Relief and supply crews need to move water, food and equipment over mud, snow and broken ground where a person or a van should not go. They need a remotely driven, electric, tracked cargo robot. The buyer supplies field equipment to these crews. It fits its own communication kit before delivery and repairs robots on site with hand tools.

The kit is a flat satellite terminal (250 x 180 x 30 mm), a router (110 x 70 x 30 mm) and a control radio (70 x 45 x 22 mm). The terminal needs open sky above a full load, and the driver must see ahead and behind. Loads are lashed with 25 mm hooked straps. If the link or the supply fails, the robot must stop and hold on a slope. A dead robot must still be towable.

The maker is a general machinery firm with sheet, tube, welding, machining, moulding, electrical and coating departments. Outside foundries, forges, rubber and plastics moulders, spring makers and component dealers supply the rest.

| Need | Target or limit |
|---|---|
| Yearly volume | 200 |
| Payload | 300 kg |
| Empty mass | at most 400 kg |
| Size over everything, ready to drive | at most 2,100 x 1,150 x 1,900 mm high |
| Load floor | two 670 x 550 mm cases end to end, at most 750 mm up |
| Ground clearance, laden | at least 250 mm |
| Mean ground pressure, laden | at most 20 kPa |
| Speed on the level | at least 4.5 km/h |
| Slope, laden | 20° |
| Supply and running time | 51.2 V nominal; 4 h at 1,200 W |
| Any opened edge of the bed | carries 800 N |
| Towing pull | 3,500 N |
| Cold | can be charged after a night at -20 °C |

**Design reasoning**

**What 300 kg on soft ground asks for**

1. *Masses.* I budget 300 kg empty. Adding up the groups gives nearer 345 kg, so I check slope and ground pressure at 645 kg laden, or 6.3 kN.
2. *Footprint.* Two tracks 180 mm wide with 1,190 mm on the ground give 6,330 N / (2 x 0.18 x 1.19 m²) = 14.8 kPa. With 850 mm between track centres, length to gauge is 1.4, short enough to turn by running the tracks at different speeds.

**Load, drives and battery between two tracks**

3. *Bed above the tracks.* A low bed between the tracks would ease loading. But two cases (1,340 mm) and the battery tray (464 mm) need 1,804 mm, and the hull is 1,680 mm long. So the hull holds drives and battery, and a 940 mm deck spans the hull and most of both tracks. The load floor lies at 640 mm. Six slots of 32 x 14 mm in the sill along each side take the hooks of the 25 mm straps.
4. *Sealed tub.* A tube frame with bolted panels would have a long seam to seal against slush. I weld a tub of 2 mm S235 under a 2.5 mm S355 deck. The deck overhangs the hull by 165 mm each side, on seven gussets. Two hatches give access. Their openings are 474 mm wide, so a 550 mm case bears over the frame.
5. *Side beams.* A 50 x 80 x 3 S355 tube in each track loop carries the wheels. Two 50 mm square tubes cross the hull from beam to beam, and two short ones per side stop at the hull wall.

**Keeping the wheels on the ground**

6. *Sprung bogies.* With rigid axles, one stone could put half the weight, 3.2 kN, on one axle. Three bogies per side, each a two-axle rocker on a sprung arm, share it out. The bogie pins move about 29 mm up and down.
7. *Springs.* At ride height each spring is 46 mm shorter than free. The end springs give 46 x 23 N/mm = 1.06 kN, and the levers (172 and 138 mm) turn that into 1.3 kN at the bogie. The middle ones give 0.8 kN. All six give 6.9 kN against 6.3 kN of weight; the rest works against the track's pull.
8. *Wheels.* Twin 170 mm wheels run either side of the track's horns, which guide the track.

**Pulling, holding and being towed**

9. *Torque.* On 20°, weight takes 2,160 N and an assumed 8% rolling resistance 480 N. At the 124.5 mm pitch radius that is 164 N m per sprocket. A 2 kW motor with 6.4 N m and a 28:1 reducer at 94% gives 168 N m rated and 336 N m peak. At 20:1 the robot would be faster, but would have only 120 N m.
10. *Motors lengthwise.* Motor, brake and encoder are about 257 mm long. Two in line across the 606 mm hull leave 92 mm for both reducers. Right-angle reducers let the motors lie along the hull.
11. *Bearings.* Peak pull is 336 / 0.1245 = 2.7 kN, acting 118 mm outboard of the inner bearing. With 51 mm between the two 6207 bearings, the outer one takes 6.3 kN before slack tension, against a static rating of about 15 kN. A sprocket straight on the reducer would put this load into the reducer.
12. *Brakes.* Spring-applied 8 N m brakes hold 8 x 28 = 224 N m at the sprocket; 20° needs 135 N m. They set when power fails. Pull handles on the nose free them for towing, and a switch on each brake then bars the drives.

**A track that stays tight and goes on in the field**

13. *Sprung idler.* A plain screw cannot follow the slack as the bogies rise. The idler slides in the beam on a screw for setting and fitting, with a spring that follows for 35 mm. The spring starts at 125 mm x 4.7 N/mm = 590 N. A fixed stop keeps the drive's pull from drawing the idler forward.

**Charge in the cold, sky above the load**

14. *Battery.* Sixteen 3.2 V, 105 Ah lithium iron phosphate cells give 51.2 V and 5.4 kWh. They may not be charged when frozen, so a 100 W mat lies under them. Warming 32 kg by 25 K at about 1 kJ/kg K takes 2.2 h before losses.
15. *Arch.* A single post at the bed's edge would carry the radio box 385 mm off its axis and twist its foot. An arch of 30 mm tube holds the box centrally, with a camera looking each way and 670 mm free between load floor and cameras. A third camera sits in the nose.
16. *Drop gates.* Each end gate lies on blocks when open. 800 N on its top rail puts 400 N on each stile, 266 mm beyond the block: 107 N m / 805 mm³ = about 130 MPa in S355. All 800 N over one stile makes 264 MPa.

**Making 200 a year**

- Hull, deck, brackets, guards and boxes: laser-cut sheet, folded where needed. This needs no dies made for one part, so the shapes keep to straight folds.
- Beams, rails and arch: sawn stock tube, with holes machined where needed.
- Pins, shafts and bearing housings: turned; pins and shafts are also ground on their seats.
- Wheel centres: 28 per robot, or 5,600 a year, justify a casting die. They need draft, and the bearing seat is bored. Tyres are moulded onto them.
- Sprocket wheels: 800 a year, milled from acetal plate.
- Bought: tracks, dampers, motors, reducers, brakes, cells, controllers, cameras and connectors.

**Cables**

- Main current runs from battery through 150 A fuse, isolator and contactor to busbars and motor controllers.
- The stop button cuts the feed of contactor coil and brakes. The vehicle board is to switch the same outputs off when the radio link drops, which is to be tested.
- Long leads are clipped to the hull's posts and front cross tube. The mast cable leaves through a sealed deck socket and climbs inside the right leg.

**Assembly and service**

1. Weld and coat the hull with its beams; fit drains, filters and mudguards.
2. Lower each drive through a hatch onto its saddles and screw it loosely to the wall. Push in the bearing cartridge from outside, which centres the reducer, then tighten both. The reducer has four screws of its own, so the cartridge comes out without disturbing it.
3. Fit switches, panels, battery and cables; close the hatches.
4. Bolt on gates, rails and arch.
5. Hang the bogies with their inner wheels, then fit the idlers.
6. Draw the idler forward and slide sprocket and track on together. The outer wheels follow, so no horn has to cross a wheel.

**Check against the brief**

- Yearly volume, 200: met by the processes chosen.
- Payload, 300 kg: springs sized for it; structure to be tested.
- Empty mass: met at 300 kg budgeted, and at the estimated 345 kg, of at most 400; to be weighed.
- Size: met with the gates shut. About 1,880 mm long (at most 2,100) with the idler fully back, 1,030 wide (at most 1,150 once the sprockets are guarded), 1,680 high at the aerial (at most 1,900). With both gates open it is about 2,150 mm long.
- Load floor: met. 1,506 mm between gate lugs, 680 mm between arch feet, 640 mm up (at most 750).
- Clearance: met. 296 mm under the rubber drains, 267 mm with the bogies on their bump stops (at least 250).
- Ground pressure: met, 14.8 kPa (at most 20).
- Speed: met, 5.0 km/h at 3,000 rpm (at least 4.5).
- Slope: not yet shown. 164 of 168 N m leaves only 2%, at the assumed 8% rolling resistance. Softer ground draws on the motors' peak torque; that, their heating, the grip and the tilt cut-off are to be tested. If torque falls short, a 30:1 reducer gives 180 N m at 4.7 km/h.
- Stop and hold: the brakes' 224 N m exceed the 135 N m that 20° needs at each sprocket; stopping on link loss is to be tested.
- Running time: met with new, warm cells. 4.8 of 5.4 kWh, an 89% discharge. In frost: to be tested. Where cold or age takes more than the 11% left, larger cells are needed.
- Opened edge: stiles met, at worst 264 of 355 MPa; the whole gate to be tested.
- Towing: the eye bolt is rated at 700 kg, or 6.9 kN against 3,500 N; the tow plate's bending is to be worked out, and the tail's welds are to be tested.
- Cold charging: to be tested.
- Kit and view: the box takes all three units. The terminal lies 840 mm above the load floor under a plastic window; reception past its aluminium frame is to be tested. Cameras look ahead from nose and arch, and behind from the arch.
- Repair: wheels, bogies and drives are screwed on, and each track slides off with its sprocket; changing them on site with hand tools is to be tried.

Trade-offs, and what stays open:

- The beam's slot for the tensioner may see 300 to 350 MPa in a laden pivot turn, close to S355's yield. This is the first thing to test. If the beam gave way and shed its track, the other side's brake would hold only 224 of the 270 N m that 20° needs, so a doubler plate must reinforce the tube round the slot before release.
- At peak pull the slack run may hang 16 mm loose, against horns 30 mm high. If it jumps in trials, the idler needs a stronger spring.
- When the robot is empty, the track's tension may leave the end axles only 20 to 30 N each. If it then steers badly, the end springs must be stiffer.
- The laden robot would rear at about 28 to 30°, so a tilt sensor is set to stop it at 25° of pitch, which the hull, squatting on its springs, reaches on about 22°, little above the 20° asked for.
- The sprockets are open, and people must keep clear. Before release, a guard must close off each sprocket's outer side, where the track runs in, within the 60 mm a side that the brief's width leaves, and it must unbolt so that sprocket and track can still slide on.
- Cases must be lifted 41 mm over the gate lugs.
- The charging leads pass only 0.5 mm above the cooling plate. Shaking could chafe them through to a short, so before release both must run in an abrasion-proof sleeve, clipped so that it cannot rub.
- Milled sprockets would not suit thousands a year.

The model still lacks the doubler plates, the sprocket guards and the sleeves on the charging leads.

The model draws each track as a rigid loop at ride height, so a bogie that droops cuts into it. How far the track lets a bogie droop, and how it then runs, has still to be worked out and tried.

design.py (build123d, millimetres) builds the pieces and their assembly, and ends with product, the parts list, where each made piece names the folder of its shop programs. Its other words: bodies: what moves as one, the first standing still; joins: how the copies of a body hold; joints: a tree, each at 0 in the pose drawn; stops: copies that meet at the end of a range; loops: pins that close a linkage; couples: gears, screws, belts and cables; followers: pushed along until they touch; rolls: how it runs on the floor; springs: their two ends; cables: drawn only; order: each copy with the way it comes from, and how far; show: about six seconds of the product at work; along: threaded on before the wire is fixed; carries: the load of its use; yearly: how many are made in a year; spec: the ratings, loads, sizes and flows of such a product; drives: what moves each axis; tools: tool points with their payload. Part 1 of 6:

FILE: design.py
"""Tracked cargo robot: a welded hull and railed bed on two rubber tracks, each over three sprung bogies.

x points forward, y to the left and z up. The arch with the radio box stands at the rear.
"""
import math

from build123d import *


RIGHT, LEFT = SIDES = (-1, 1)
CLEAR = {3: 3.4, 4: 4.5, 5: 5.5, 6: 6.6, 8: 9, 10: 11, 16: 17}  # clearance holes, by thread
SLEEVE = {6: (9, 13, 1.5), 8: (11, 16, 2)}  # steel sleeves keep screws from crushing acetal and tube: outside, flange and its thickness
SLEEVE_HOLE = {thread: sleeve[0] + 0.1 for thread, sleeve in SLEEVE.items()}
TUBE_SLEEVE_HOLE = {thread: sleeve[0] + 0.4 for thread, sleeve in SLEEVE.items()}  # with room for the powder coat
CLINCH = {4: (5.4, 7.9, 2), 6: (8.7, 11, 4)}  # clinch nuts, by thread: hole, body and its height
FITTING_PLAY = 0.5  # round a gland, switch or socket in a coated wall
SEAT_GRIP, BUSH_GRIP = 0.025, 0.04  # interference of the wheel bearings in their seats (P7) and of the bushes (r7)

# Hull
HULL_T, DECK_T, HULL_W, HULL_BEND = 2, 2.5, 610, 2.5
FLOOR_Z, FLOOR_L = 310, 1400
DECK_Z, DECK_W = 635, 940
HULL_TOP, INSIDE_Z = DECK_Z - DECK_T, FLOOR_Z + HULL_T
CHIN_X, END_X, BROW_X = 780, 840, 800  # the nose mirrors the tail
END_LOW, END_HIGH = 380, 535
HULL_END = [(CHIN_X, FLOOR_Z), (END_X, END_LOW), (END_X, END_HIGH), (BROW_X, HULL_TOP)]
DECK_LIP, DECK_LIP_L = 35, 1270
FOOT_GUSSET_X, GUSSET_H = (-620, -560), (40, 32)  # two stand under each foot of the arch, and one beside each sill bolt
HULL_POST = (20, 40, 1.5)  # a channel inside the hull's side, from floor to deck: backs gussets and outriggers
RIB = (20, 40, 2)  # tube under the seam of the hatches
FLOOR_RIB, FLOOR_RIB_PITCH = (20, 20, 1.5), 220  # three carry the battery's tray clear of the belly
LIMBER_D, LIMBER_Y = 12, 260  # water passes the ribs on its way to the drains
DOUBLER_T, DOUBLER_FROM = 6, 660  # inside each hull side, where the sprocket overhangs
DRAIN_X = 750  # a valve at each end, where water gathers on a slope
CROSS_TUBE, CROSS_PLAY, CROSS_X = (50, 50, 2), 0.6, (-560, 20)  # the hull sides rest on the cross tubes
REAR_PLATE, REAR_PLATE_T, REAR_PLATE_Z, TOW_HOLE = (590, 145, 12), 1.5, 385, 45  # stands off the tail on three flanges, and shields the vents, which breathe from below
VENT_WINDOW, VENT_WINDOW_Y, VENT_Z, FILTER_T = (160, 110), 172, 467, 10
BAFFLE, BAFFLE_FOOT, BAFFLE_T, BAFFLE_Z = (30, 184, 140), 16, 1.5, 386  # turns spray down behind each filter
TOW_PLATE, TOW_Z, TOW_M = (100, 140, 6), 450, 16  # the plate stands from fold to fold of the tail
TOW_PLATE_Z = REAR_PLATE_Z + TOW_PLATE[1] / 2
STOP_Y, ISOLATOR_Y, CHARGE_Y = -130, -235, 0  # stop button, isolator and charging socket stand in a row on the nose's brow
STOP_M, ISOLATOR_M, CHARGE_M = 22, 24, 24
NOSE_CAMERA, NOSE_LENS, NOSE_CAMERA_Z = (64, 26), (56, 3), 480  # with a ring of lamps behind its glass
DUCT, DUCT_HOLE_D, DUCT_HOLE_Z = (50, 32, 1.5), 25, 617  # under the deck: shuts in the back of the mast's socket and its leads, whose plugs pass its grommet
GROMMET_BORE = {20: 15, 25: 19}  # by the hole
STUD_M, STUD_L = 6, 20  # clinch studs in the floor

# Hatches
HATCH, HATCH_T, HATCH_X = (740, 550), 4, 373
HATCH_OPENING = (666, 474)
HATCH_SPAN, HATCH_COUNT, HATCH_M = (704, 512), (6, 5), 6
RIVET_NUT_HOLE, RIVET_NUT_HEAD, GASKET_T = 9, (13, 1.5), 2.5  # closed-cell foam; the nuts' heads limit its squeeze to 40%
HATCH_Z = DECK_Z + RIVET_NUT_HEAD[1]
GRIP_SLOT, GRIP_CUP, GRIP_X = (30, 90), (60, 120, 20), 290  # one at each end: fingers hook under the hatch

# Mudguards
GUARD_T, GUARD_W, GUARD_Z, GUARD_LIP, GUARD_TIP = 1.5, 185, 600, 26, 10  # the lips taper toward the tip
GUARD_FLAT, GUARD_KNEES, GUARD_DROP, GUARD_ANGLE = 175, (-820, 845), 125, 41
GUARD_RIB, GUARD_RIB_Y = (65, 8, 8), (365, 415, 465)  # on the front pair
GUARD_HOLES, GUARD_BOLT_Z, GUARD_M, GUARD_HOLE = (130, 50), 585, 6, 8  # from the knee; the bolts go in from inside the hull
STAY_ALONG = 55  # a bolt hangs each guard from the corner sill, this far from the mitre

# Track and wheels
TRACK_Y, TRACK_W, TRACK_RIBS = 425, 180, 94
TREAD_H, CARCASS_T, RIB_H, HORN_H = 12, 9, 9, 30
TREAD_W, NOTCH_W, NOTCH_H = (39, 25), (8, 16), 4  # a block at its root and tip; a notch at its floor and mouth
TREAD_L, TREAD_PITCH, TREAD_ROWS, TREAD_EDGE = 45, 53, 3, 4  # each bar is broken into blocks, which stop short of the edges
BEAD_H, BEAD_EDGE = 8, 6  # each edge is a smooth bead, which stands over the carcass, and is notched on the inside only
HORN_R, HORN_TIP = 28, 8  # a horn's root is an arc about the cords, like a chain's roller, and its flanks taper to the tip
HORN_Y, LANE_Y, BEAD_Y = (15, 36), (46, 74), 80  # from the track's middle: the horns that drive and guide it, the wheels' smooth lanes, and the beads
SAG_R, SAG_AT = 20000, (-360, 501)  # the upper run hangs in an arc onto the skid: its radius and lowest point
WHEEL_D, WHEEL_W, RIM_D, TYRE_EDGE = 170, 40, 128, 6
WHEEL_GAP = 80  # between twin wheels
WHEEL_Y = (WHEEL_GAP + WHEEL_W) / 2
AXLE_Z = TREAD_H + CARCASS_T + RIB_H + WHEEL_D / 2
SPOKES, SPOKE_WINDOW = 5, ((33, 12), (54, 34))  # radius and width of a window's inner and outer end
RIM_T, WEB_Z, WEB_T, WHEEL_HUB_D, WHEEL_HUB_Z, DRAFT = 4.5, 12, 4.5, 56, -17.5, 1.5
WHEEL_DISH, BORE_STOCK = (50, 3.5), 0.6  # the dish keeps the hub's wall even in the die
WHEEL_BEARING, WHEEL_BEARING_Z, WHEEL_SHOULDER_D = (20, 47, 20.6, 28.6), -11.5, 41  # 3204, two rows for the horns' side thrust: bore, outside, width, inner ring
WHEEL_CLIP = dict(t=1.75, lug=6.4, back=4.4, hole=2.5, groove=49.5, gap=7.3)  # DIN 472 47 x 1.75
AXLE_D, AXLE_SEAT_D, AXLE_M, AXLE_THREAD, AXLE_BORE = 25, 19.99, 12, 28, 10.2
AXLE_SHOULDER = WHEEL_Y + WHEEL_BEARING_Z
AXLE_END = AXLE_SHOULDER + WHEEL_BEARING[2] - 0.5  # the bolt's flange clamps the inner ring

# Side beam and bogies
BEAM, BEAM_Z, BEAM_FROM, BEAM_TO = (50, 80, 3), 405, -675, 607
BEAM_COLLAR = (6, 4)  # round the mouth in which the slider bears: rim and thickness
BEAM_CAP_T, BEAM_DRAIN, BEAM_DRAIN_X = 3, 8, (-590, 420)  # the front end is shut against the sprocket's mud; the bore is waxed, and drains at both ends
BOGIE_X = ((-505, 1), (5, -1), (475, -1))  # rocker pin, and the way that its arm points
ROCKER_SPAN, ROCKER_RISE, ROCKER_T, ROCKER_R = 210, 55, 5, (28, 22)
ROCKER_RANGE = (-33, 25)  # against the arm: 22 degrees are left with the arm on its bump stop, and 11 at full droop
ROCKER_DEPTH, ROCKER_WINDOW = 62, (30, 58, -38)  # under the pin; a window's diameter and place
ROCKER_Z = AXLE_Z + ROCKER_RISE
ROCKER_STOP = 38  # length of each face of the folded stop, on which the arm's underside lands flat
ARM, ARM_L, ARM_ANGLE, ARM_ENDS, ARM_RANGE = (30, 40, 2), 215, 50, (20, 53), (-14, 11)  # the droop of one end bogie takes up what the pull lifts the other
ARM_CAP_T, ARM_DRAIN = 2, 6
PIN_D, PIN_PLAY, PIN_HEAD, PIN_FLATS, PIN_COLLAR, PIN_M, PIN_THREAD = 20, 0.04, (30, 8), 24, 2, 16, 17  # shank and thread
PIN_GRIP = BEAM[0] + 2 * ROCKER_T  # the fork is reamed in line; the pin's shoulder is tightened against a weld nut, which locks it
PIN_RELIEF, GREASE_M, GREASE_THREAD, GREASE_WAY, GREASE_OUT = (13, 3.15), 6, 8, 5, 3
CAP_D, CAP_H = 50, 22  # a rubber dome keeps mud off each pin's head and nipple, and pulls off for greasing
CAP_GRIP, CAP_ROOM, NIPPLE_HEAD, NIPPLE_H = 0.3, 0.5, 6.5, 10.5  # it is stretched over the hexagon and the nipple's head
BUSH = (26, 15, 32, 3)  # outside, length, flange and its thickness
BOSS_D, BOSS_L, BOSS_CHAMFER = 32, BEAM[0] - 2 * BUSH[3] - 1.2, 0.5  # the side play outlasts coat and weld
HANGER_W, HANGER_LAP, HANGER_LEAN = 50, 40, (0, 0, 25)  # the front pair leans back, clear of the sprocket
LUG_T, LUG_W, LUG_REACH, LUG_LAP, EYE_M = 4, 32, 22, 22, 10  # bolt and nut stay 3 inside the twin tyres
EYE_ALONG, EYE_OFFSET, STRUT_X = 175, 34, 165  # lower eye along the arm and above its axis; upper eye from the rocker pin
DAMPER_D, DAMPER_L, DAMPER_BORE, DAMPER_ROD, DAMPER_CAP = 32, 124, 22, 12, 8
EYE_D, EYE_W, EYE_NECK, EYE_SLEEVE, SEAT_Z = 24, 20, 18, (14, 17), (17, 21)
SEAT_SPIGOT, NECK_RECESS = 6, 2  # into the spring, and of the neck into the collar
BUMP_L = 48  # microcellular: stiffens the last 27 mm of the stroke, and is solid 3 mm before the piston meets the bore's floor
SPRING_D, SPRING_FREE, UPPER_SEAT_Z = 56, 178, (47, 51)  # 3 mm of preload are left at full droop
END_COIL, MIDDLE_COIL = (7, 9), (6.3, 10)  # wire and active coils: 23 N/mm for the end bogies, which carry the track's pull too, and 14 for the middle one
SKID, SKID_X, SKID_HOLES, SKID_M, SKID_RAMP, SKID_COUNTERBORE = (200, 50, 25), -100, 140, 6, 5, (14, 10.5)  # under the upper run's horns

# Tensioner
IDLER_X, IDLER_Z, TENSION_RANGE = -780, 420, (-45, 75)  # forward frees 105 mm of track, enough to fit it with the bogies hanging
TAKE_UP = 35  # a spring pushes the idler so far back from its stop, and takes up 53 mm of track as the bogies rise
SPRING_TUBE = (40, 1.5, 200)  # round that spring; its mouth stops the jack nut, so the drive's pull doesn't draw the idler forward
TAKE_UP_D, TAKE_UP_COIL, TAKE_UP_FREE = 35, (4.5, 31), 325  # 590 N at the stop and 425 N at the end of its travel
SLIDER, SLIDER_FROM, SLIDER_TO, SLIDER_PLUG = (30, 60, 2), -805, -400, (5, 11)  # inside the beam
GUIDE_L, GUIDE_PLAY, GUIDE_RELIEF = 30, 0.3, (8, 2.5)  # one ring in the beam's mouth, one on the slider's end; radius and depth of the grooves that clear the tube's seam
GUIDE_M, GUIDE_PIN, GUIDE_PIN_Z = 6, (6, 40, 1.2), 20  # a screw pegs the first ring, a spring pin the second
NUT_BAR = (80, 30, 10)  # plug welded inside the slider
BLOCK, BLOCK_X, BLOCK_TAPER = (185, 70, 40), -450, (70, 28)  # its front face; toward the rear it tapers onto the beam
TENSION_X, TONGUE, TONGUE_HOLES, TONGUE_M, TONGUE_PLAY, TONGUE_COUNTERBORE = -525, (80, 20, 20), 50, 10, 2, (25, 10)
TENSION_LUG, FIXED_LUG_X = (46, 12), -100
FIXED_LUG_FOOT = 76  # spreads over the beam's side, and is welded round onto its corners
JACK_M, JACK_L, JACK_LEAD_IN, JACK_WASHER = 24, 180, 2, (25, 44, 4)
JACK_SPIGOT, JACK_SOCKET, JACK_RELIEF = 24, 24, (13, 4)  # threaded like the rod: the jack screw's end in the block, and the rod's in the jack screw
ROD_M, ROD_L, ROD_OUT = 16, 360, SLIDER[0] / 2 + TONGUE[2] + BLOCK[2] / 2

SPROCKET_X, SPROCKET_Z, SPROCKET_TEETH, SPROCKET_D, SPROCKET_W = 745, 420, 18, 240, 60
TOOTH_GAP, TOOTH_ROOT, TOOTH_START = 27, (104, 9), 9  # notches of the rim that carries the lane: width at the tips; centre and radius of the root; angle of the first horn
SPROCKET_GAP, PITCH_R = 2 * HORN_Y[0], (SPROCKET_D + CARCASS_T) / 2  # between the twin wheels; radius of the track's cords
POCKET_SEAT, POCKET_ROOT = HORN_R + 0.5, (95, 19)  # a horn lies on the seat's arc; its tip swings in the root: centre and radius
POCKET_FLANK_R, POCKET_MOUTH_R = 30, 3  # between seat and root, and at the tip circle
POCKET_W, RIM_R = (WHEEL_GAP - SPROCKET_GAP) / 2, SPROCKET_D / 2 - RIB_H
SPROCKET_BORES, SPROCKET_PILOT = (92, 68), 29  # inner and outer wheel; depth of the flange's recess
HUB_D, HUB_SEAT_D, HUB_FLANGE, HUB_L = 55, 50, (134, 8), SPROCKET_GAP + 2 * SPROCKET_PILOT
FLANGE_WINDOW = (26, 92)  # diameter and pitch circle
DRIVE_PCD, DRIVE_SCREWS, DRIVE_M, SPROCKET_COUNTERBORE = 116, 6, 8, (17, 17)
DRIVE_BEARING = (35, 72, 17, 48)  # 6207: bore, outside, width, inner ring
DRIVE_CLIP = dict(t=2.5, lug=7.8, back=6.4, hole=3, groove=75, gap=9.6)  # DIN 472 72 x 2.5
SEAL = (35, 52, 7)
# Lengths along the drive shaft count outward from the hull's side
WALL_T = HULL_T + DOUBLER_T
O_RING, O_GROOVE = (92, 2), (2.7, 1.5)  # bore and cord; width and depth of the groove: the flange seats metal to metal
SEAT_PLAY, SPACER = 0.015, (65, 71.8)  # the outer rings slide into an H7 bore; bore and outside of the tube between them
HOUSING_FLANGE, HOUSING_D, SPIGOT_D, HOUSING_Z = (140, 12), 86, 84, (-14.5, 73)
BEARING_Z, SEAL_Z, HOUSING_SHOULDER_D = (-7, 44), 66, 64
HUB_Z = TRACK_Y - HULL_W / 2 - HUB_L / 2
SHAFT_D, SHAFT_SEAT_D, SHAFT_COLLAR_D, SHAFT_Z, SHAFT_STEP = 29.98, 35.01, 42, (-115, HUB_Z + HUB_L - 1), -9.5
SHAFT_BORE, SHAFT_M, SHAFT_THREAD, SHAFT_WASHER = 30, 10, 24, (11, 45, 8)
KEY, KEY_DEPTH, KEY_Z = (8, 7, 70), (4, 3.3), (-75, 120)  # DIN 6885 A
REDUCER, REDUCER_RATIO, REDUCER_NECK, MOTOR_Y = 140, 28, 150, 218
REDUCER_SPAN, REDUCER_LEAD_IN = 110, 2  # four screws of its own, outside the housing's flange, hold it while the cartridge is out
SADDLE_L, SADDLE_T, SADDLE_PLAY, SADDLE_X = 120, 3, 0.5, (720, 437)  # under reducer and motor: the unit is set down on them and slid to the wall
MOTOR_W, MOTOR_L, MOTOR_FLANGE_T, MOTOR_PCD, MOTOR_SPIGOT = 130, 170, 12, 145, (110, 5)
MOTOR_SHAFT, MOTOR_KEY, BRAKE_KEY = (19, 40), (6, 6, 32), (6, 6, 20)
BRAKE_D, BRAKE_L, BRAKE_PCD, BRAKE_M, BRAKE_HUB = 103, 49.8, 90, 5, (30, 20)
BRAKE_FLANGE, BRAKE_DISC, BRAKE_PLATE = 7, 7, 6  # the disc runs between two steel faces
LEVER_L, LEVER_Z, LEVER_LEAN, LEVER_SWING, LEVER_ROD = 108, 38, 30, 10, 8  # the brake's hand release leans inboard, past the terminal box
SWITCH, SWITCH_AT, SWITCH_PLUNGER, SWITCH_TRAVEL = (20, 16, 12), 74, 4, 2  # on each brake; the lever presses it shut only while the brake is free to set
RELEASE_M, RELEASE_L, RELEASE_TRAVEL, RELEASE_ROD = 12, 30, 19, 6  # handles on the nose pull the levers by wires and lock with a twist, for towing
ENCODER_D, ENCODER_L, ENCODER_TETHER, ENCODER_COLLAR = 58, 28, 1, (25, 9)
MOTOR_X, MOTOR_D = SPROCKET_X - REDUCER_NECK, MOTOR_W - 4

# Rails and gates
RAIL, RAIL_L, RAIL_Z = (15, 15, 1.5), 1300, (793, 945)
SILL, SILL_Z = (20, 40, 2), 620
RAIL_Y = (DECK_W + SILL[0]) / 2
POST_X = (-635, -427, 0, 427, 635)
LOWER_POST = (20, 15, 2)  # as deep as the sill, against straps and leaning cargo
CORNER_ANGLE, CORNER_L, CORNER_TOP_L, CORNER_POST = 50, 175, 202, 165
RAIL_PLUG, SILL_PLUG = (3, 11), (5, 13)  # head and depth of the plugs in open tube ends
SLOT, SLOT_R, SLOT_PITCH, SLOT_COUNT, SILL_M, SILL_BOLT_Z = (32, 14), 5, 222, 6, 8, 616
SILL_BLOCK = (20, 26, 10)  # tapped, behind the deck's lip: leads each sill bolt's load into a gusset
GATE_X, GATE_W, GATE_TOP_W, GATE_M = 775, 535, 614, 6
STILE, GATE_STOP = (15, 25, 2), (12, 17, 6)  # the stiles are deep, and lie on blocks when the gate is open: it bears a crate or a sitter
GATE_PIVOT_Z = DECK_Z + GATE_STOP[2] + STILE[1] / 2
GATE_LOW_Z = GATE_PIVOT_Z + 22
STILE_HEEL, GATE_LUG_T, GATE_PLAY, GATE_RANGE = 9, 4, 1, 90
GATE_SHOULDER = (8, STILE[0] + 2 * (GATE_PLAY + GATE_LUG_T))  # each stile turns on a shoulder screw between two lugs
GATE_PAD, GATE_PAD_X = (60, 60, 8), 767  # under the lugs, for the load on the open gate
LATCH_D, LATCH_DROP, LATCH_Y, LATCH_TIP, LATCH_TRAVEL, LATCH_HANDLE = 10, 19, (195, 255), 340, 25, 50
KEEPER_Y, KEEPER_W, KEEPER_T = 329, 22, 4

# Arch and radio box
ARCH, ARCH_X, ARCH_Y, SHOULDER_Z, SHOULDER = (30, 30, 2), -565, 385, 1265, 115
ARCH_Z = SHOULDER_Z + SHOULDER
FOOT, FOOT_X, FOOT_HOLES, FOOT_M, FOOT_SLOT = (140, 90, 6), -590, (100, 64), 8, 12
LEG_Z = DECK_Z + FOOT[2] + 1
CHEEK_T, CHEEK_BOLTS, CHEEK_M, FORK_PLAY = 4, (35, 105), 8, 0.7  # room for four coats of powder and the tube's tolerance
CHEEK = [(22, 0), (22, 122), (-22, 122), (-55, 92), (-118, 118), (-122, 104), (-90, 40), (-90, 0)]
LEG_HOLE_Z, CABLE_HOLE, ARCH_HOLE = 800, 20, 22
MAST_PLATE = (250, 460, 3)
PLATE_Z = ARCH_Z + ARCH[1] / 2
BOX, BOX_T, BOX_Z = (220, 320, 125), 1.5, PLATE_Z + MAST_PLATE[2]
LID_SKIRT, LID_PLAY, LID_WINDOW, RADOME_T = 14, 0.5, (184, 284), 3
LID_GASKET, LID_GAP = (8, 3), 2  # width and thickness of the foam, which the latches squeeze by a third
BOX_LATCH_Y, BOX_LATCH_Z = 105, 62
FITTING_M, FITTING_Z = 12, 92
WHIP_X, BREATHER_X, STUB_X, GNSS_X = -72, 28, -55, 15
CAMERA_X, CAMERA_HOLES = 66, 56
CAMERA_W, CAMERA_H, CAMERA_BASE, CAMERA_EDGE = (72, 44), 82, (-48, 38, 8), 6  # wide at the base and at the chin; the base's back, front and thickness
CAMERA_LOOK, CAMERA_RAKE, CAMERA_CHIN = 22, 17, 36  # face and back lean toward each other by these angles, and meet in a round chin
LENS_D, LENS_Z, LENS_T = 30, 42, 2
TERMINAL, TERMINAL_POSTS, TERMINAL_POST_L = (180, 250, 30), (80, 276), 80
TERMINAL_SOCKET, TERMINAL_SOCKET_AT = (20, 30, 14), (75, 75)  # on its underside
ROUTER, ROUTER_Y, RADIO, RADIO_Y, BOX_M = (110, 70, 30), -85, (70, 45, 22), 90, 4
SOCKET_AT, SOCKET_D, SOCKET_HOLE, SOCKET_BACK = (-503, -448), 19, 20, 24  # it comes with its leads potted in, and goes in from above, plugs first
SOCKET_FLANGE, SOCKET_SPAN, SOCKET_M = (26.2, 26.2, 2), 20.6, 3  # MIL-DTL-26482, shell 12

# Battery and electrics
BATTERY_X, CELL, CELLS_A_ROW, CELL_POLES, POLE_H, CELL_M = -282, (37, 130, 195), 8, 67, 5, 6  # each cell in its insulating wrap
CELL_Y, PAD_T, PAD_GAP, HOLD_DOWN_W = 67, 3, 2, 10  # microcellular foam, squeezed by a third, keeps the cells gripped and held down
STACK_L = CELLS_A_ROW * CELL[0] + 2 * PAD_GAP
MAT, MAT_T, LINK_W, LINK_T = (294, 256), 3, 20, 2
TRAY_T, TRAY_L, TRAY_WALL_L, TRAY_FLANGE, TRAY_WINDOW, TRAY_STUD_Y, TRAY_HOLE = 2.5, 464, 270, 16, (90, 110), 110, 8.5
TRAY_Y, TRAY_H = CELL_Y + CELL[1] / 2 + PAD_GAP + TRAY_T, MAT_T + CELL[2] + PAD_GAP + 2 * TRAY_T
BATTERY_Z = INSIDE_Z + FLOOR_RIB[1] + TRAY_T
POLE_Z = BATTERY_Z + MAT_T + CELL[2] + POLE_H
END_BOARD, COVER_T, COVER_SCREW_Y, COVER_LAP = (330, 232, 6), 8, 120, 6
LIGHTENING_D, LIGHTENING_PITCH, LIGHTENING_COUNT = 50, 65, (4, 3)  # holes in each end plate
COVER_Z = BATTERY_Z + END_BOARD[1] + COVER_T
POLE_D, POLE_HOLE, BOOT_D = 18, 20, 24  # each end pole wears a boot, whose neck fills a hole of its own in the cover
BARRIER_T, BARRIER_NOTCH = 2 * CELL_Y - CELL[1], 32  # parts the two rows up to the cover; the row link crosses its notch
HARNESS_HOLE, HARNESS_Y = 16, 72  # for each row's taps and sensors
SENSOR, SENSOR_CELLS, SENSOR_Y = (14, 8, 4), (0, 4), 75  # on top of each row's end cell, the coldest, and of a middle one, the warmest
TIE_Y, TIE_Z, TIE_M, TIE_L = 147, (47, 157), 8, 350
BRACKET_H, BRACKET_FOOT, BRACKET_GRIP = 180, 40, (25, 120)  # the pack is lifted by the grips
BRACKET_BOLT, BRACKET_SLOT = (24, 90), 10  # the slots take up the stack's tolerance
BMS, BMS_AT, FUSE, FUSE_AT = (150, 80, 22), (10, CELL_Y), (110, 40, 20), (10, -CELL_Y)  # their screws hang between the poles
PANEL_T, PANEL_M, EAR_T, EAR = 8, 5, 3, 9  # units are screwed down by two ears that stand out at their ends
PANEL_Z = INSIDE_Z + PANEL_T
POWER_PANEL, POWER_X, COOLING_PLATE, COOLING_X, STUD_INSET = (250, 440), 195, (320, 296), 540, 16
CONTROLLER, CONTROLLER_Y = (200, 120, 52), 70
CONTACTOR, CONTACTOR_AT = (60, 60, 62), (-60, -145)
CONVERTER, CONVERTER_AT = (110, 70, 32), (-40, 135)
BUSBAR, BUSBAR_AT = (100, 30, 22), (85, 75)
AUX_FUSE, AUX_FUSE_AT, CHARGE_FUSE_AT = (44, 24, 20), (35, -180), (-55, -78)
TILT, TILT_AT = (40, 30, 15), (55, 180)
PANEL_WINDOW, PANEL_WINDOW_AT = (86, 50), ((-40, 0), (-40, 135))  # under the board and the converter
MAIN_LEAD, THIN_LEAD, CLIP_M, CLIP_W, CLIP_T, CLIP_LINER = 12, 6, 4, 15, 0.8, 1.5
CLIPS = {MAIN_LEAD: ((111, 1),), THIN_LEAD: ((-219, 1), (72, -1), (-130, 1))}  # on the front cross tube: the lead's y, and the ear's side
WALL_LEAD_Z, FUSE_LEAD_Y = (580, 540), -190  # the leads to and from the isolator are clipped to the two front posts on the right
BOARD, BOARD_CORNER, BOARD_AT, BOARD_HOLES, BOARD_LIFT = (110, 80, 1.6), 3, (-40, 0), (100, 70), 20
BRAKE_PLUG_H = 9.9  # Micro-Fit 3.0 header, upright
BOARD_PLUGS = {"supply": (-36, -30), "stop": (-14, -30), "coil": (11, -30), "right brake": (24, -30), "left brake": (37, -30), "bus": (-30, 31), "mast": (16, 31),
               "right release": (46, 0), "left release": (46, 12), "tilt": (35, 31)}

# Cargo
BOTTLE, PACK_X, PACK_Y = (94, 308), (-349, -66, 217, 500), -375
WHITE_BOTTLE, BLUE_BOTTLE, CARTON_BOTTLE, LONG_BOTTLE, CAP_R = (65, 175), (63, 212), (52, 138), (68, 260), 15
CARTON, CARTON_T, CASE, FLAT_CASE = (318, 214, 64), 2, (510, 310, 235), (330, 225, 85)
CRATES, CRATE_W = ((-435, 610, 305), (210, 670, 380)), 550  # middle, length and height
CASE_X, CASE_Y, CASE_RIM, CASE_EDGE = (-390, 130), 115, 8, 8
WHITE_AT, BLUE_AT, SMALL_AT, CARTON_AT, LYING_AT = (-250, -355), (-300, -158), (-66, -175), (175, -166), (95, -110)
STRAP_W, STRAP_T, STRAP_LEAN = 25, 1.5, (2, 7)  # both straps lean rearward from their hooks


def polar(length, angle):
    return Vector(length * math.cos(math.radians(angle)), length * math.sin(math.radians(angle)))


def lower_eye(lift=0):
    """The strut's lower eye, forward and up from the rocker pin as drawn, with the arm lifted by an angle."""
    return ARM_PIVOT + polar(EYE_ALONG, lift - ARM_ANGLE) + polar(EYE_OFFSET, 90 + lift - ARM_ANGLE)


ARM_PIVOT = polar(ARM_L, 180 - ARM_ANGLE)
BEAM_UNDER = BEAM_Z - BEAM[1] / 2 - ROCKER_Z
UPPER_EYE = Vector(STRUT_X, BEAM_UNDER - LUG_REACH)
STRUT_L, STRUT_LONGEST, STRUT_SHORTEST = ((UPPER_EYE - lower_eye(lift)).length for lift in (0, *ARM_RANGE))
SPRING_FITTED, SPRING_BORE = STRUT_L - SEAT_Z[1] - UPPER_SEAT_Z[1], SPRING_D - 2 * END_COIL[0]
STOP_BEND = ROCKER_RANGE[1] - ROCKER_RANGE[0]
STOP_RIDGE = polar(ARM[1] / 2 / math.cos(math.radians(STOP_BEND / 2)), 270 - ARM_ANGLE - sum(ROCKER_RANGE) / 2)
SHOULDER_L = SHOULDER * math.sqrt(2)
STILE_L = RAIL_Z[1] - RAIL[1] / 2 - GATE_PIVOT_Z + STILE_HEEL
BROW = Plane(((END_X + BROW_X) / 2, 0, (END_HIGH + HULL_TOP) / 2), (0, 1, 0), (HULL_TOP - END_HIGH, 0, END_X - BROW_X))  # the nose's upper slope
X, Y, Z = Vector(1, 0, 0), Vector(0, 1, 0), Vector(0, 0, 1)
LOW, HIGH = (Align.CENTER, Align.CENTER, Align.MIN), (Align.CENTER, Align.CENTER, Align.MAX)


def facing(at, way, x_dir=X):
    """A place whose z points along way."""
    return Location(Plane(at, x_dir, way))


def grid(length, width, x=0, y=0):
    """The four corners of a rectangle."""
    return [(x + a * length / 2, y + b * width / 2) for a in SIDES for b in SIDES]


def ring_of(diameter, count, start=0):
    return [tuple(polar(diameter / 2, start + 360 * k / count))[:2] for k in range(count)]


def ears(unit, x=0, y=0):
    """The two screw holes of an electrical unit."""
    return [(x + end * (unit[0] / 2 + EAR), y) for end in SIDES]


HATCH_HOLES = [(HATCH_SPAN[0] * (i / (HATCH_COUNT[0] - 1) - 0.5), HATCH_SPAN[1] * (k / (HATCH_COUNT[1] - 1) - 0.5))
               for i in range(HATCH_COUNT[0]) for k in range(HATCH_COUNT[1]) if i in (0, HATCH_COUNT[0] - 1) or k in (0, HATCH_COUNT[1] - 1)]
DECK_NUTS = [(end * HATCH_X + x, y) for end in SIDES for x, y in HATCH_HOLES]
GUARD_BOLT_X = [knee - end * back for end, knee in zip(SIDES, GUARD_KNEES) for back in GUARD_HOLES]
SLOT_X = [SLOT_PITCH * (k - (SLOT_COUNT - 1) / 2) for k in range(SLOT_COUNT)]
SILL_BOLT_X = [x + SLOT_PITCH / 2 for x in SLOT_X[:-1]]
GUSSET_X = [*FOOT_GUSSET_X, *[x - (SILL_BLOCK[0] + DECK_T) / 2 for x in SILL_BOLT_X]]
HULL_POST_X = [x + (HULL_POST[1] - SILL_BLOCK[0]) / 2 - HULL_T for x in SILL_BOLT_X if x]  # a wall of each stands in line with a gusset; the deck's rib backs the middle one
OUTRIGGER_X = HULL_POST_X[1::2]
STAY = Vector(RAIL_L / 2, RAIL_Y) + polar(STAY_ALONG, -CORNER_ANGLE)
FOOT_BOLTS = [at for side in SIDES for at in grid(*FOOT_HOLES, FOOT_X, side * ARCH_Y)]
DRIVE_HOLES, REDUCER_HOLES = ring_of(DRIVE_PCD, DRIVE_SCREWS), grid(REDUCER_SPAN, REDUCER_SPAN)
SOCKET_HOLES = grid(SOCKET_SPAN, SOCKET_SPAN)
MOTOR_HOLES, SHIELD_HOLES, BRAKE_HOLES = ring_of(MOTOR_PCD, 4, 45), ring_of(BRAKE_PCD, 6, LEVER_LEAN), ring_of(BRAKE_PCD, 3, 90)
CAMERA_SCREWS = [(end * CAMERA_X, side * CAMERA_HOLES / 2) for end in SIDES for side in SIDES]
MODULE_SCREWS = ears(ROUTER, 0, ROUTER_Y) + ears(RADIO, 0, RADIO_Y)
BOX_CABLE_HOLES = [(-CAMERA_X, 0), (0, 0), (CAMERA_X, 0)]
BUSBAR_SCREWS = [(BUSBAR_AT[0], side * BUSBAR_AT[1] + x) for side in SIDES for x, _ in ears(BUSBAR)]
POWER_SCREWS = ears(CONTACTOR, *CONTACTOR_AT) + ears(CONVERTER, *CONVERTER_AT) + ears(AUX_FUSE, *AUX_FUSE_AT) + ears(AUX_FUSE, *CHARGE_FUSE_AT) + ears(TILT, *TILT_AT) + BUSBAR_SCREWS
CONTROLLER_SCREWS = [at for side in SIDES for at in ears(CONTROLLER, 0, side * CONTROLLER_Y)]
COVER_UNIT_SCREWS = ears(BMS, *BMS_AT) + ears(FUSE, *FUSE_AT)
BOARD_SCREWS = [(step * BOARD_HOLES[0] / 2, side * BOARD_HOLES[1] / 2) for step in (-1, 0, 1) for side in SIDES]
COVER_SCREWS = grid(STACK_L + END_BOARD[2], 2 * COVER_SCREW_Y)


def panel_studs(panel, x=0):
    return grid(panel[0] - 2 * STUD_INSET, panel[1] - 2 * STUD_INSET, x)


FLOOR_STUDS = panel_studs(POWER_PANEL, POWER_X) + panel_studs(COOLING_PLATE, COOLING_X)
TRAY_STUDS, TRAY_NUTS = grid(2 * FLOOR_RIB_PITCH, 2 * TRAY_STUD_Y), grid(STACK_L + 2 * (END_BOARD[2] + BRACKET_BOLT[0]), 2 * BRACKET_BOLT[1])
RELEASE_Y, RELEASE_Z, _ = Vector(MOTOR_Y, SPROCKET_Z) + polar(LEVER_L, 90 + LEVER_LEAN)


# Shapes that many pieces share

def tube_radius(section):
    """Outside corner radius of a stock tube."""
    return 1.5 * section[2]


def sawn_tube(section, length, mitres=(0, 0)):
    """Stock tube along x, centred; a mitre moves the cut toward +x on the +y side."""
    wide, high, wall = section
    with BuildPart() as tube:
        with BuildSketch(Plane.YZ):
            RectangleRounded(wide, high, tube_radius(section))
            RectangleRounded(wide - 2 * wall, high - 2 * wall, tube_radius(section) - wall, mode=Mode.SUBTRACT)
        extrude(amount=length / 2 + wide, both=True)
        for end, mitre in zip(SIDES, mitres):
            split(bisect_by=Plane((end * length / 2, 0, 0), z_dir=polar(end, -mitre)), keep=Keep.BOTTOM)
    return tube.part


def corner_at(sketch, point):
    return sketch.vertices().sort_by_distance(Vector(point))[0]


def inner_face(points, thick):
    points = [Vector(p) for p in points]
    inward = [Z.cross((b - a).normalized()) for a, b in zip(points, points[1:])]
    return [p + (a + b) * (thick / (1 + a.dot(b))) for p, a, b in zip(points, inward[:1] + inward, inward + inward[-1:])]


def folded(points, thick, radius):
    """Section of a folded sheet: its outer face runs through the points, turning left at each bend."""
    inner = inner_face(points, thick)
    with BuildSketch() as section:
        Polygon(*points, *inner[::-1], align=None)
        fillet([corner_at(section, p) for p in inner[1:-1]], radius)
        fillet([corner_at(section, p) for p in points[1:-1]], radius + thick)
    return section.sketch


def half_section(*points):
    """Half the section of a round piece, as radius and z."""
    with BuildSketch(Plane.XZ) as section:
        with BuildLine():
            Polyline(*points, close=True)
        make_face()
    return section.sketch


def folded_tray(length, width, height, thick=BOX_T):
    """An open box of four flanges on z = 0, which meet corner to corner above a relief."""
    inset = 2 * thick + 0.3
    with BuildPart() as tray:
        for plane, span, run in ((Plane.XZ, length, width), (Plane.YZ, width, length)):
            section = folded([(-span / 2, height), (-span / 2, 0), (span / 2, 0), (span / 2, height)], thick, thick)
            extrude(plane * section, run / 2 - inset, both=True)
            with BuildSketch(plane), Locations((0, inset)), GridLocations(span - thick, 0, 2, 1):
                Rectangle(thick, height - inset, align=(Align.CENTER, Align.MIN))
            extrude(amount=run / 2 - thick - 0.2, both=True)
    return tray.part


def plate(size, thick, corner, holes=()):
    """Rectangular plate on z = 0; holes are pairs of a diameter and its places."""
    with BuildPart() as piece:
        with BuildSketch():
            RectangleRounded(*size[:2], corner)
            for diameter, places in holes:
                with Locations(*places):
                    Circle(diameter / 2, mode=Mode.SUBTRACT)
        extrude(amount=thick)
    return piece.part


def ear_plate(width, reach, thick, hole):
    """Plate with a round end about its hole, and a square end at y = reach."""
    with BuildPart() as ear:
        with BuildSketch() as outline:
            Circle(width / 2)
            Rectangle(width, reach, align=(Align.CENTER, Align.MIN))
            fillet(outline.vertices().group_by(Axis.Y)[-1], 1)
            Circle(hole / 2, mode=Mode.SUBTRACT)
        extrude(amount=thick)
    return ear.part


def ring(bore, outside, height):
    with BuildPart() as piece:
        Cylinder(outside / 2, height, align=LOW)
        Cylinder(bore / 2, height, align=LOW, mode=Mode.SUBTRACT)
    return piece.part


# Hull

def make_hull_floor():
    with BuildPart() as floor:
        Box(FLOOR_L, HULL_W - 2 * HULL_T, HULL_T, align=LOW)
        with Locations(*FLOOR_STUDS):
            Hole(STUD_M / 2)
    return floor.part


def make_floor_rib():
    with BuildPart() as rib:
        add(sawn_tube(FLOOR_RIB, HULL_W - 2 * HULL_T))
        with BuildSketch(Plane.XZ), GridLocations(2 * LIMBER_Y, 0, 2, 1):
            Circle(LIMBER_D / 2)
        extrude(amount=FLOOR_RIB[0], both=True, mode=Mode.SUBTRACT)
    return rib.part


HULL_POST_L, POST_FACE_Y = HULL_TOP - INSIDE_Z, HULL_W / 2 - HULL_T - HULL_POST[0]


def make_hull_post():
    """Its toes are welded to the hull's side, and its folded ends lie flat on floor and deck; it drains at the corners' reliefs."""
    deep, wide, thick = HULL_POST
    return folded_tray(HULL_POST_L, wide, deep, thick)


def hull_end():
    with BuildPart() as end:
        extrude(Plane.XZ * folded([(FLOOR_L / 2, FLOOR_Z), *HULL_END], HULL_T, HULL_BEND), HULL_W / 2 - HULL_T, both=True)
        with Locations((DRAIN_X, 0, INSIDE_Z)):
            Hole(CABLE_HOLE / 2, HULL_T)
    return end.part


def make_hull_nose():
    with BuildPart() as nose:
        add(hull_end())
        with BuildSketch(BROW):
            for y, size in ((STOP_Y, STOP_M), (ISOLATOR_Y, ISOLATOR_M), (CHARGE_Y, CHARGE_M)):
                with Locations((y, 0)):
                    Circle((size + FITTING_PLAY) / 2)
        extrude(amount=-HULL_T, mode=Mode.SUBTRACT)
        with BuildSketch(Plane.YZ.offset(END_X)):
            with Locations((0, NOSE_CAMERA_Z)):
                Circle((CHARGE_M + FITTING_PLAY) / 2)
            with Locations(*[(side * RELEASE_Y, RELEASE_Z) for side in SIDES]):
                Circle((RELEASE_M + FITTING_PLAY) / 2)
        extrude(amount=-HULL_T, mode=Mode.SUBTRACT)
    return nose.part


def make_hull_tail():
    with BuildPart() as tail:
        add(hull_end())
        with BuildSketch(Plane.YZ.offset(END_X)):
            with Locations(*[(side * VENT_WINDOW_Y, VENT_Z) for side in SIDES]):
                RectangleRounded(*VENT_WINDOW, 5)
            with Locations((0, TOW_Z)):
                Circle(CLEAR[TOW_M] / 2)
        extrude(amount=-HULL_T, mode=Mode.SUBTRACT)
    return tail.part


def wall_holes():
    """For the drive's housing, its reducer and the mudguards."""
    with BuildSketch() as holes:
        with Locations((SPROCKET_X, SPROCKET_Z)):
            Circle((SPIGOT_D + FITTING_PLAY) / 2)
            with Locations(*DRIVE_HOLES, *REDUCER_HOLES):
                Circle(CLEAR[DRIVE_M] / 2)
        with Locations(*[(x, GUARD_BOLT_Z) for x in GUARD_BOLT_X]):
            Circle(GUARD_HOLE / 2)
    return holes.sketch


def make_hull_side():
    with BuildPart() as side:
        with BuildSketch() as outline:
            Polygon(*HULL_END, *[(-x, z) for x, z in HULL_END[::-1]], align=None)
            fillet(outline.vertices().filter_by(lambda v: v.Y < HULL_TOP - 1), HULL_BEND + HULL_T)
            with Locations(*[(x, BEAM_Z - CROSS_PLAY / 2) for x in CROSS_X]):
                RectangleRounded(CROSS_TUBE[0] + CROSS_PLAY, CROSS_TUBE[1] + CROSS_PLAY, tube_radius(CROSS_TUBE), mode=Mode.SUBTRACT)
            with Locations((SOCKET_AT[0], DUCT_HOLE_Z)):
                Circle(DUCT_HOLE_D / 2, mode=Mode.SUBTRACT)
            add(wall_holes(), mode=Mode.SUBTRACT)
        extrude(amount=HULL_T)
    return side.part


def make_drive_doubler():
    """Fills the nose's corner from floor to deck, and takes the sprocket's overhang into them."""
    foot, *bends, _ = inner_face([(DOUBLER_FROM, FLOOR_Z), *HULL_END], HULL_T)
    with BuildPart() as doubler:
        with BuildSketch() as outline:
            Polygon(foot, *bends, (BROW_X - HULL_T / BROW.z_dir.X, HULL_TOP), (DOUBLER_FROM, HULL_TOP), align=None)
            fillet([corner_at(outline, bend) for bend in bends], 2 * HULL_BEND)
            add(wall_holes(), mode=Mode.SUBTRACT)
        extrude(amount=DOUBLER_T)
    return doubler.part


def saddle(radius):
    """Stands on the floor, and reaches to so far under the drive's axis."""
    with BuildPart() as piece:
        with BuildSketch():
            RectangleRounded(SADDLE_L, SPROCKET_Z - radius - SADDLE_PLAY - INSIDE_Z, 2, align=(Align.CENTER, Align.MIN))
        extrude(amount=SADDLE_T)
    return piece.part


def make_reducer_saddle():
    return saddle(REDUCER / 2)


def make_motor_saddle():
    return saddle(MOTOR_D / 2)


def make_deck():
    """One plate over hull and tracks, with two hatch openings and a lip down each side. Its top is z = 0."""
    edge = DECK_W / 2 - HULL_BEND - DECK_T
    start = DECK_LIP_L / 2 + 12
    cut = (start + (edge - HULL_W / 2) / math.tan(math.radians(CORNER_ANGLE)), HULL_W / 2)
    quarter = [(BROW_X, HULL_W / 2), cut, (start + 3, edge - 3), (DECK_LIP_L / 2, edge - 3), (DECK_LIP_L / 2, edge)]
    half = quarter + [(-x, y) for x, y in quarter[::-1]]
    with BuildPart() as deck:
        with BuildSketch():
            Polygon(*half, *[(-x, -y) for x, y in half], align=None)
        extrude(amount=-DECK_T)
        lip = folded([(DECK_W / 2, -DECK_LIP), (DECK_W / 2, 0), (edge - 10, 0)], DECK_T, HULL_BEND)
        for turn in (0, 180):
            extrude(Rot(0, 0, turn) * (Plane.YZ * lip), DECK_LIP_L / 2, both=True)
        with BuildSketch():
            with GridLocations(2 * HATCH_X, 0, 2, 1):
                RectangleRounded(*HATCH_OPENING, 15)
            with Locations(*DECK_NUTS):
                Circle(RIVET_NUT_HOLE / 2)
            with Locations(*FOOT_BOLTS):
                Circle(CLEAR[FOOT_M] / 2)
            with Locations(SOCKET_AT):
                Circle(SOCKET_HOLE / 2)
                with Locations(*SOCKET_HOLES):
                    Circle(SOCKET_M / 2)
        extrude(amount=-DECK_T, mode=Mode.SUBTRACT)
        with BuildSketch(Plane.XZ), Locations(*[(x, SILL_BOLT_Z - DECK_Z) for x in SILL_BOLT_X]):
            Circle(CLEAR[SILL_M] / 2)
        extrude(amount=DECK_W, both=True, mode=Mode.SUBTRACT)
    return deck.part


OVERHANG, LIP_NOTCH = (DECK_W - HULL_W) / 2 - DECK_T, 2 * HULL_BEND

def make_deck_gusset():
    with BuildPart() as gusset:
        with BuildSketch():
            Polygon((0, 0), (0, -GUSSET_H[0]), (OVERHANG, -GUSSET_H[1]), (OVERHANG, -LIP_NOTCH), (OVERHANG - LIP_NOTCH, 0), align=None)
        extrude(amount=DECK_T)
    return gusset.part


def make_sill_block():
    return plate(SILL_BLOCK, SILL_BLOCK[2], 1, [(SILL_M, [(0, 0)])])


def make_cable_duct():
    """A channel from the hull's side to the deck's lip, welded to both and to the deck."""
    half, (_, high, thick) = DUCT[0] / 2, DUCT
    with BuildPart() as duct:
        extrude(Plane.YZ * folded([(-half, high), (-half, 0), (half, 0), (half, high)], thick, thick), OVERHANG, dir=X)
        with BuildSketch(Plane.XZ), Locations((OVERHANG, high)):
            RegularPolygon(HULL_BEND, 4)  # clears the lip's bend
        extrude(amount=half, both=True, mode=Mode.SUBTRACT)
    return duct.part


def make_deck_rib():
    return sawn_tube(RIB, HULL_W - 2 * HULL_T)


def make_cross_tube():
    return sawn_tube(CROSS_TUBE, 2 * TRACK_Y - BEAM[0])


def make_outrigger():
    return sawn_tube(CROSS_TUBE, TRACK_Y - BEAM[0] / 2 - HULL_W / 2)


def make_rear_plate():
    """Half a tray, open at its lower edge, y = 0; the tow eye stands out through it."""
    wide, high, deep = REAR_PLATE
    with BuildPart() as shield:
        add(folded_tray(wide, 2 * high, deep, REAR_PLATE_T))
        split(bisect_by=Plane.XZ, keep=Keep.BOTTOM)
        with Locations((0, TOW_Z - REAR_PLATE_Z)):
            Hole(TOW_HOLE / 2)
    return shield.part


def make_tow_plate():
    return plate(TOW_PLATE, TOW_PLATE[2], 12, [(CLEAR[TOW_M], [(0, TOW_Z - TOW_PLATE_Z)])])


def make_vent_filter():
    return plate((BAFFLE[1], VENT_WINDOW[1] + 14), FILTER_T, 5)


def make_vent_baffle():
    """Its foot is bonded to the tail under the filter; air passes over it, and water runs out at the gutter's ends."""
    deep, wide, high = BAFFLE
    with BuildPart() as baffle:
        extrude(Plane.XZ * folded([(0, BAFFLE_FOOT), (0, 0), (deep, 0), (deep, high)], BAFFLE_T, BAFFLE_T), wide / 2, both=True)
    return baffle.part


def make_hatch():
    with BuildPart() as hatch:
        add(plate(HATCH, HATCH_T, 12))
        with Locations(*[(x, y, HATCH_T) for x, y in HATCH_HOLES]):
            CounterSinkHole(CLEAR[HATCH_M] / 2, SUNK_HEAD[HATCH_M][0] / 2, counter_sink_angle=90)  # for ISO 10642: cargo slides over the screws
        with BuildSketch(), GridLocations(2 * GRIP_X, 0, 2, 1):
            RectangleRounded(*GRIP_SLOT, 12)
        extrude(amount=HATCH_T, mode=Mode.SUBTRACT)
    return hatch.part


def make_hatch_cup():
    """TIG welded shut, and to the hatch's underside; the beads are left out"""
    return folded_tray(*GRIP_CUP)


def make_hatch_gasket():
    with BuildPart() as gasket:
        add(plate(HATCH, GASKET_T, 12, [(RIVET_NUT_HEAD[0] + 1, HATCH_HOLES)]))
        with BuildSketch():
            RectangleRounded(*HATCH_OPENING, 15)
        extrude(amount=GASKET_T, mode=Mode.SUBTRACT)
    return gasket.part


def make_mudguard():
    """The knee is the origin; both edges are turned down, so one piece serves all four corners."""
    edge = GUARD_W / 2 - 2 * GUARD_T
    lip = folded([(GUARD_W / 2, -GUARD_LIP), (GUARD_W / 2, 0), (edge - 10, 0)], GUARD_T, GUARD_T)
    near, far = sorted(abs(knee) - STAY.X for knee in GUARD_KNEES)
    with BuildPart() as guard:
        extrude(Plane.XZ * folded([polar(GUARD_DROP, -GUARD_ANGLE), (0, 0), (-GUARD_FLAT, 0)], GUARD_T, GUARD_T), edge - 3, both=True)
        for slope, start, end in ((0, -GUARD_FLAT, -12), (GUARD_ANGLE, 12, GUARD_DROP)):
            for turn in (0, 180):
                extrude(Rot(0, slope, 0) * Pos((start + end) / 2, 0, 0) * Rot(0, 0, turn) * (Plane.YZ * lip), (end - start) / 2, both=True)
        with BuildSketch(Plane.XZ), Locations(*[(-back, GUARD_BOLT_Z - GUARD_Z) for back in GUARD_HOLES]):
            Circle(CLEAR[GUARD_M] / 2)
        extrude(amount=GUARD_W, both=True, mode=Mode.SUBTRACT)
        with BuildSketch(Plane.XZ), Locations(Rot(0, 0, -GUARD_ANGLE)):
            Polygon((GUARD_LIP, -GUARD_LIP), (GUARD_DROP, -GUARD_LIP), (GUARD_DROP, -GUARD_TIP), align=None)
        extrude(amount=GUARD_W, both=True, mode=Mode.SUBTRACT)
        with BuildSketch(), Locations(*[(-(near + far) / 2, side * (STAY.Y - (HULL_W + GUARD_W) / 2)) for side in SIDES]):
            SlotCenterToCenter(far - near + 4, CLEAR[GUARD_M])
        extrude(amount=-GUARD_T, mode=Mode.SUBTRACT)
    return guard.part


def make_mudguard_rib():
    return plate(GUARD_RIB, GUARD_RIB[2], 2)


# Side beams and tensioners

BEAM_MIDDLE, SLIDER_MIDDLE = (BEAM_FROM + BEAM_TO) / 2, (SLIDER_FROM + SLIDER_TO) / 2
BEAM_SLOT = (TONGUE[0] + TENSION_RANGE[1] - TENSION_RANGE[0], TONGUE[1] + TONGUE_PLAY)
BEAM_SLOT_X = TENSION_X + sum(TENSION_RANGE) / 2 - BEAM_MIDDLE
SLIDER_HOLE_D, GUIDE_X = AXLE_D + 0.25, (BEAM_FROM + GUIDE_L / 2, SLIDER_TO - GUIDE_L / 2)
GUIDE, GUIDE_HOLE = [size - 2 * (BEAM[2] + GUIDE_PLAY) for size in BEAM[:2]], GUIDE_PIN[0] + 0.2
SKID_SCREW_X = [SKID_X + end * SKID_HOLES / 2 for end in SIDES]
BLOCK_THREAD = JACK_SPIGOT + 1
TONGUE_X = [TENSION_X + end * TONGUE_HOLES / 2 for end in SIDES]


def side_beam(side):
    with BuildPart() as beam:
        add(sawn_tube(BEAM, BEAM_TO - BEAM_FROM))
        with BuildSketch(Plane.XZ), Locations((BEAM_SLOT_X, 0)):
            SlotOverall(*BEAM_SLOT)  # its ends stop the tensioner's tongue
        extrude(amount=-side * BEAM[0], mode=Mode.SUBTRACT)
        with Locations(*[(x - BEAM_MIDDLE, 0, BEAM[1] / 2) for x in SKID_SCREW_X]):
            Hole(RIVET_NUT_HOLE / 2, 2 * BEAM[2])
        with Locations(*[facing((x - BEAM_MIDDLE, 0, -BEAM[1] / 2), -Z) for x in BEAM_DRAIN_X]):
            Hole(BEAM_DRAIN / 2, 2 * BEAM[2])
        with BuildSketch(Plane.XZ), Locations((GUIDE_X[0] - BEAM_MIDDLE, GUIDE_PIN_Z)):
            Circle(GUIDE_M / 2)
        extrude(amount=-side * BEAM[0], mode=Mode.SUBTRACT)
    return beam.part


def make_right_beam():
    return side_beam(RIGHT)


def make_left_beam():
    return side_beam(LEFT)


def make_beam_collar():
    rim, thick = BEAM_COLLAR
    with BuildPart() as collar:
        with BuildSketch():
            RectangleRounded(BEAM[0] + 2 * rim, BEAM[1] + 2 * rim, rim)
            RectangleRounded(BEAM[0] + CROSS_PLAY, BEAM[1] + CROSS_PLAY, tube_radius(BEAM), mode=Mode.SUBTRACT)
        extrude(amount=thick)
    return collar.part


def make_beam_cap():
    return plate((BEAM[0] - 2, BEAM[1] - 2), BEAM_CAP_T, tube_radius(BEAM) - 1)


def make_arm_hanger():
    return ear_plate(HANGER_W, BEAM_UNDER - ARM_PIVOT.Y + HANGER_LAP, ROCKER_T, PIN_D)


def make_strut_lug():
    return ear_plate(LUG_W, LUG_REACH + LUG_LAP, LUG_T, EYE_M + 0.5)


def make_track_skid():
    with BuildPart() as skid:
        Box(*SKID, align=LOW)
        chamfer(skid.edges().filter_by(Axis.Y).group_by(Axis.Z)[-1], SKID_RAMP)
        with Locations(*[(x - SKID_X, 0, SKID[2]) for x in SKID_SCREW_X]):
            CounterBoreHole(SLEEVE_HOLE[SKID_M] / 2, SKID_COUNTERBORE[0] / 2, SKID_COUNTERBORE[1])
        with Locations(*[(x - SKID_X, 0) for x in SKID_SCREW_X]):
            Cylinder(SKID_COUNTERBORE[0] / 2, RIVET_NUT_HEAD[1], align=LOW, mode=Mode.SUBTRACT)
    return skid.part


def make_slider():
    """Drilled through both walls, so that it serves left and right; the hole between the tongue's bolts takes the plug weld."""
    with BuildPart() as slider:
        add(sawn_tube(SLIDER, SLIDER_TO - SLIDER_FROM))
        with BuildSketch(Plane.XZ):
            with Locations((IDLER_X - SLIDER_MIDDLE, IDLER_Z - BEAM_Z)):
                Circle(SLIDER_HOLE_D / 2)
            with Locations(*[(x - SLIDER_MIDDLE, 0) for x in (*TONGUE_X, TENSION_X)]):
                Circle(CLEAR[TONGUE_M] / 2)
            with Locations((GUIDE_X[1] - SLIDER_MIDDLE, GUIDE_PIN_Z)):
                Circle(GUIDE_PIN[0] / 2)
        extrude(amount=SLIDER[0], both=True, mode=Mode.SUBTRACT)
    return slider.part


def make_slider_pad():
    """A ring of acetal between slider and beam, milled to suit each batch of the two tubes."""
    radius, depth = GUIDE_RELIEF
    with BuildPart() as ring_pad:
        with BuildSketch():
            RectangleRounded(*GUIDE, tube_radius(SLIDER))
            RectangleRounded(SLIDER[0] + 2 * GUIDE_PLAY, SLIDER[1] + 2 * GUIDE_PLAY, tube_radius(SLIDER) + GUIDE_PLAY, mode=Mode.SUBTRACT)
            with Locations(*[way * side * (size / 2 + radius - depth) for way, size in zip((X, Y), GUIDE) for side in SIDES]):
                Circle(radius, mode=Mode.SUBTRACT)
        extrude(amount=GUIDE_L)
        with BuildSketch(Plane.YZ), Locations((GUIDE_PIN_Z, GUIDE_L / 2)):
            Circle(GUIDE_HOLE / 2)
        extrude(amount=GUIDE[0], both=True, mode=Mode.SUBTRACT)
    return ring_pad.part


def make_nut_bar():
    return plate(NUT_BAR, NUT_BAR[2], 2, [(TONGUE_M, [(x - TENSION_X, 0) for x in TONGUE_X])])


def make_slider_tongue():
    with BuildPart() as tongue:
        with BuildSketch():
            SlotOverall(*TONGUE[:2])
            with GridLocations(TONGUE_HOLES, 0, 2, 1):
                Circle(TONGUE_M / 2 + 0.25, mode=Mode.SUBTRACT)
        extrude(amount=TONGUE[2])
    return tongue.part


def make_tension_block():
    """Lies on the tongue with z = 0; the jack screw goes into its front face, x = 0."""
    (length, high, thick), (run, drop) = BLOCK, BLOCK_TAPER
    with BuildPart() as block:
        with BuildSketch(Plane.XZ):
            Polygon((-length, 0), (0, 0), (0, thick), (run - length, thick), (-length, thick - drop), align=None)
        extrude(amount=high / 2, both=True)
        with Locations(*[(x - BLOCK_X, 0, thick) for x in TONGUE_X]):
            CounterBoreHole(CLEAR[TONGUE_M] / 2, TONGUE_COUNTERBORE[0] / 2, TONGUE_COUNTERBORE[1])
        with Locations(facing((0, 0, thick / 2), X, Y)):
            Hole(ROD_M / 2, BLOCK_THREAD)
    return block.part


JACK_R = JACK_M / 2


def make_jack_screw():
    """Takes the track's pull from the block to the jack nut. Its shoulder is z = 0."""
    (relief, width), lead_in = JACK_RELIEF, JACK_LEAD_IN
    with BuildPart() as screw:
        revolve(half_section((0, -JACK_SPIGOT), (ROD_M / 2 - 1.5, -JACK_SPIGOT), (ROD_M / 2, 1.5 - JACK_SPIGOT), (ROD_M / 2, -width), (relief / 2, -width), (relief / 2, 0),
                             (JACK_R - lead_in, 0), (JACK_R, lead_in), (JACK_R, JACK_L - lead_in), (JACK_R - lead_in, JACK_L), (0, JACK_L)), Axis.Z)
        with Locations((0, 0, JACK_L)):
            Hole(ROD_M / 2, JACK_SOCKET + 1)
    return screw.part


def make_fixed_lug():
    """Its flanks run from the round end about the rod down to a wide foot on the beam."""
    radius, thick = TENSION_LUG[0] / 2, TENSION_LUG[1]
    heel = Vector(FIXED_LUG_FOOT / 2, ROD_OUT - BEAM[0] / 2)
    flank = polar(radius, math.degrees(math.atan2(heel.Y, heel.X) - math.acos(radius / heel.length)))
    with BuildPart() as lug:
        with BuildSketch() as outline:
            with BuildLine():
                Polyline(flank, heel, (-heel.X, heel.Y), (-flank.X, flank.Y))
                ThreePointArc((-flank.X, flank.Y), (0, -radius), flank)
            make_face()
            fillet(outline.vertices().group_by(Axis.Y)[-1], 1)
            Circle(CLEAR[ROD_M] / 2, mode=Mode.SUBTRACT)
        extrude(amount=thick)
    return lug.part


def make_spring_tube():
    outside, wall, length = SPRING_TUBE
    return ring(outside - 2 * wall, outside, length)


def make_idler_spring():
    return ring(TAKE_UP_D - 2 * TAKE_UP_COIL[0], TAKE_UP_D, SPRING_TUBE[2])


# Bogies

ARM_TUBE_L = ARM_L + sum(ARM_ENDS)
ARM_HOLE_X = (ARM_ENDS[0] - ARM_TUBE_L / 2, ARM_TUBE_L / 2 - ARM_ENDS[1])
ARM_HOLE_D = BOSS_D + 0.25


def make_arm_tube():
    with BuildPart() as arm:
        add(sawn_tube(ARM, ARM_TUBE_L))
        with BuildSketch(Plane.XZ), Locations(*[(x, 0) for x in ARM_HOLE_X]):
            Circle(ARM_HOLE_D / 2)
        extrude(amount=ARM[0], both=True, mode=Mode.SUBTRACT)
    return arm.part


def make_arm_cap():
    return plate((ARM[0] - 1, ARM[1] - 1), ARM_CAP_T, 2.5, [(ARM_DRAIN, [(0, ARM_DRAIN + ARM[2] - ARM[1] / 2)])])


def make_arm_boss():
    with BuildPart() as boss:
        Cylinder(BOSS_D / 2, BOSS_L)
        Hole(BUSH[0] / 2)  # H7, for two flanged bushes
        chamfer(boss.edges().filter_by(GeomType.CIRCLE), BOSS_CHAMFER)
    return boss.part
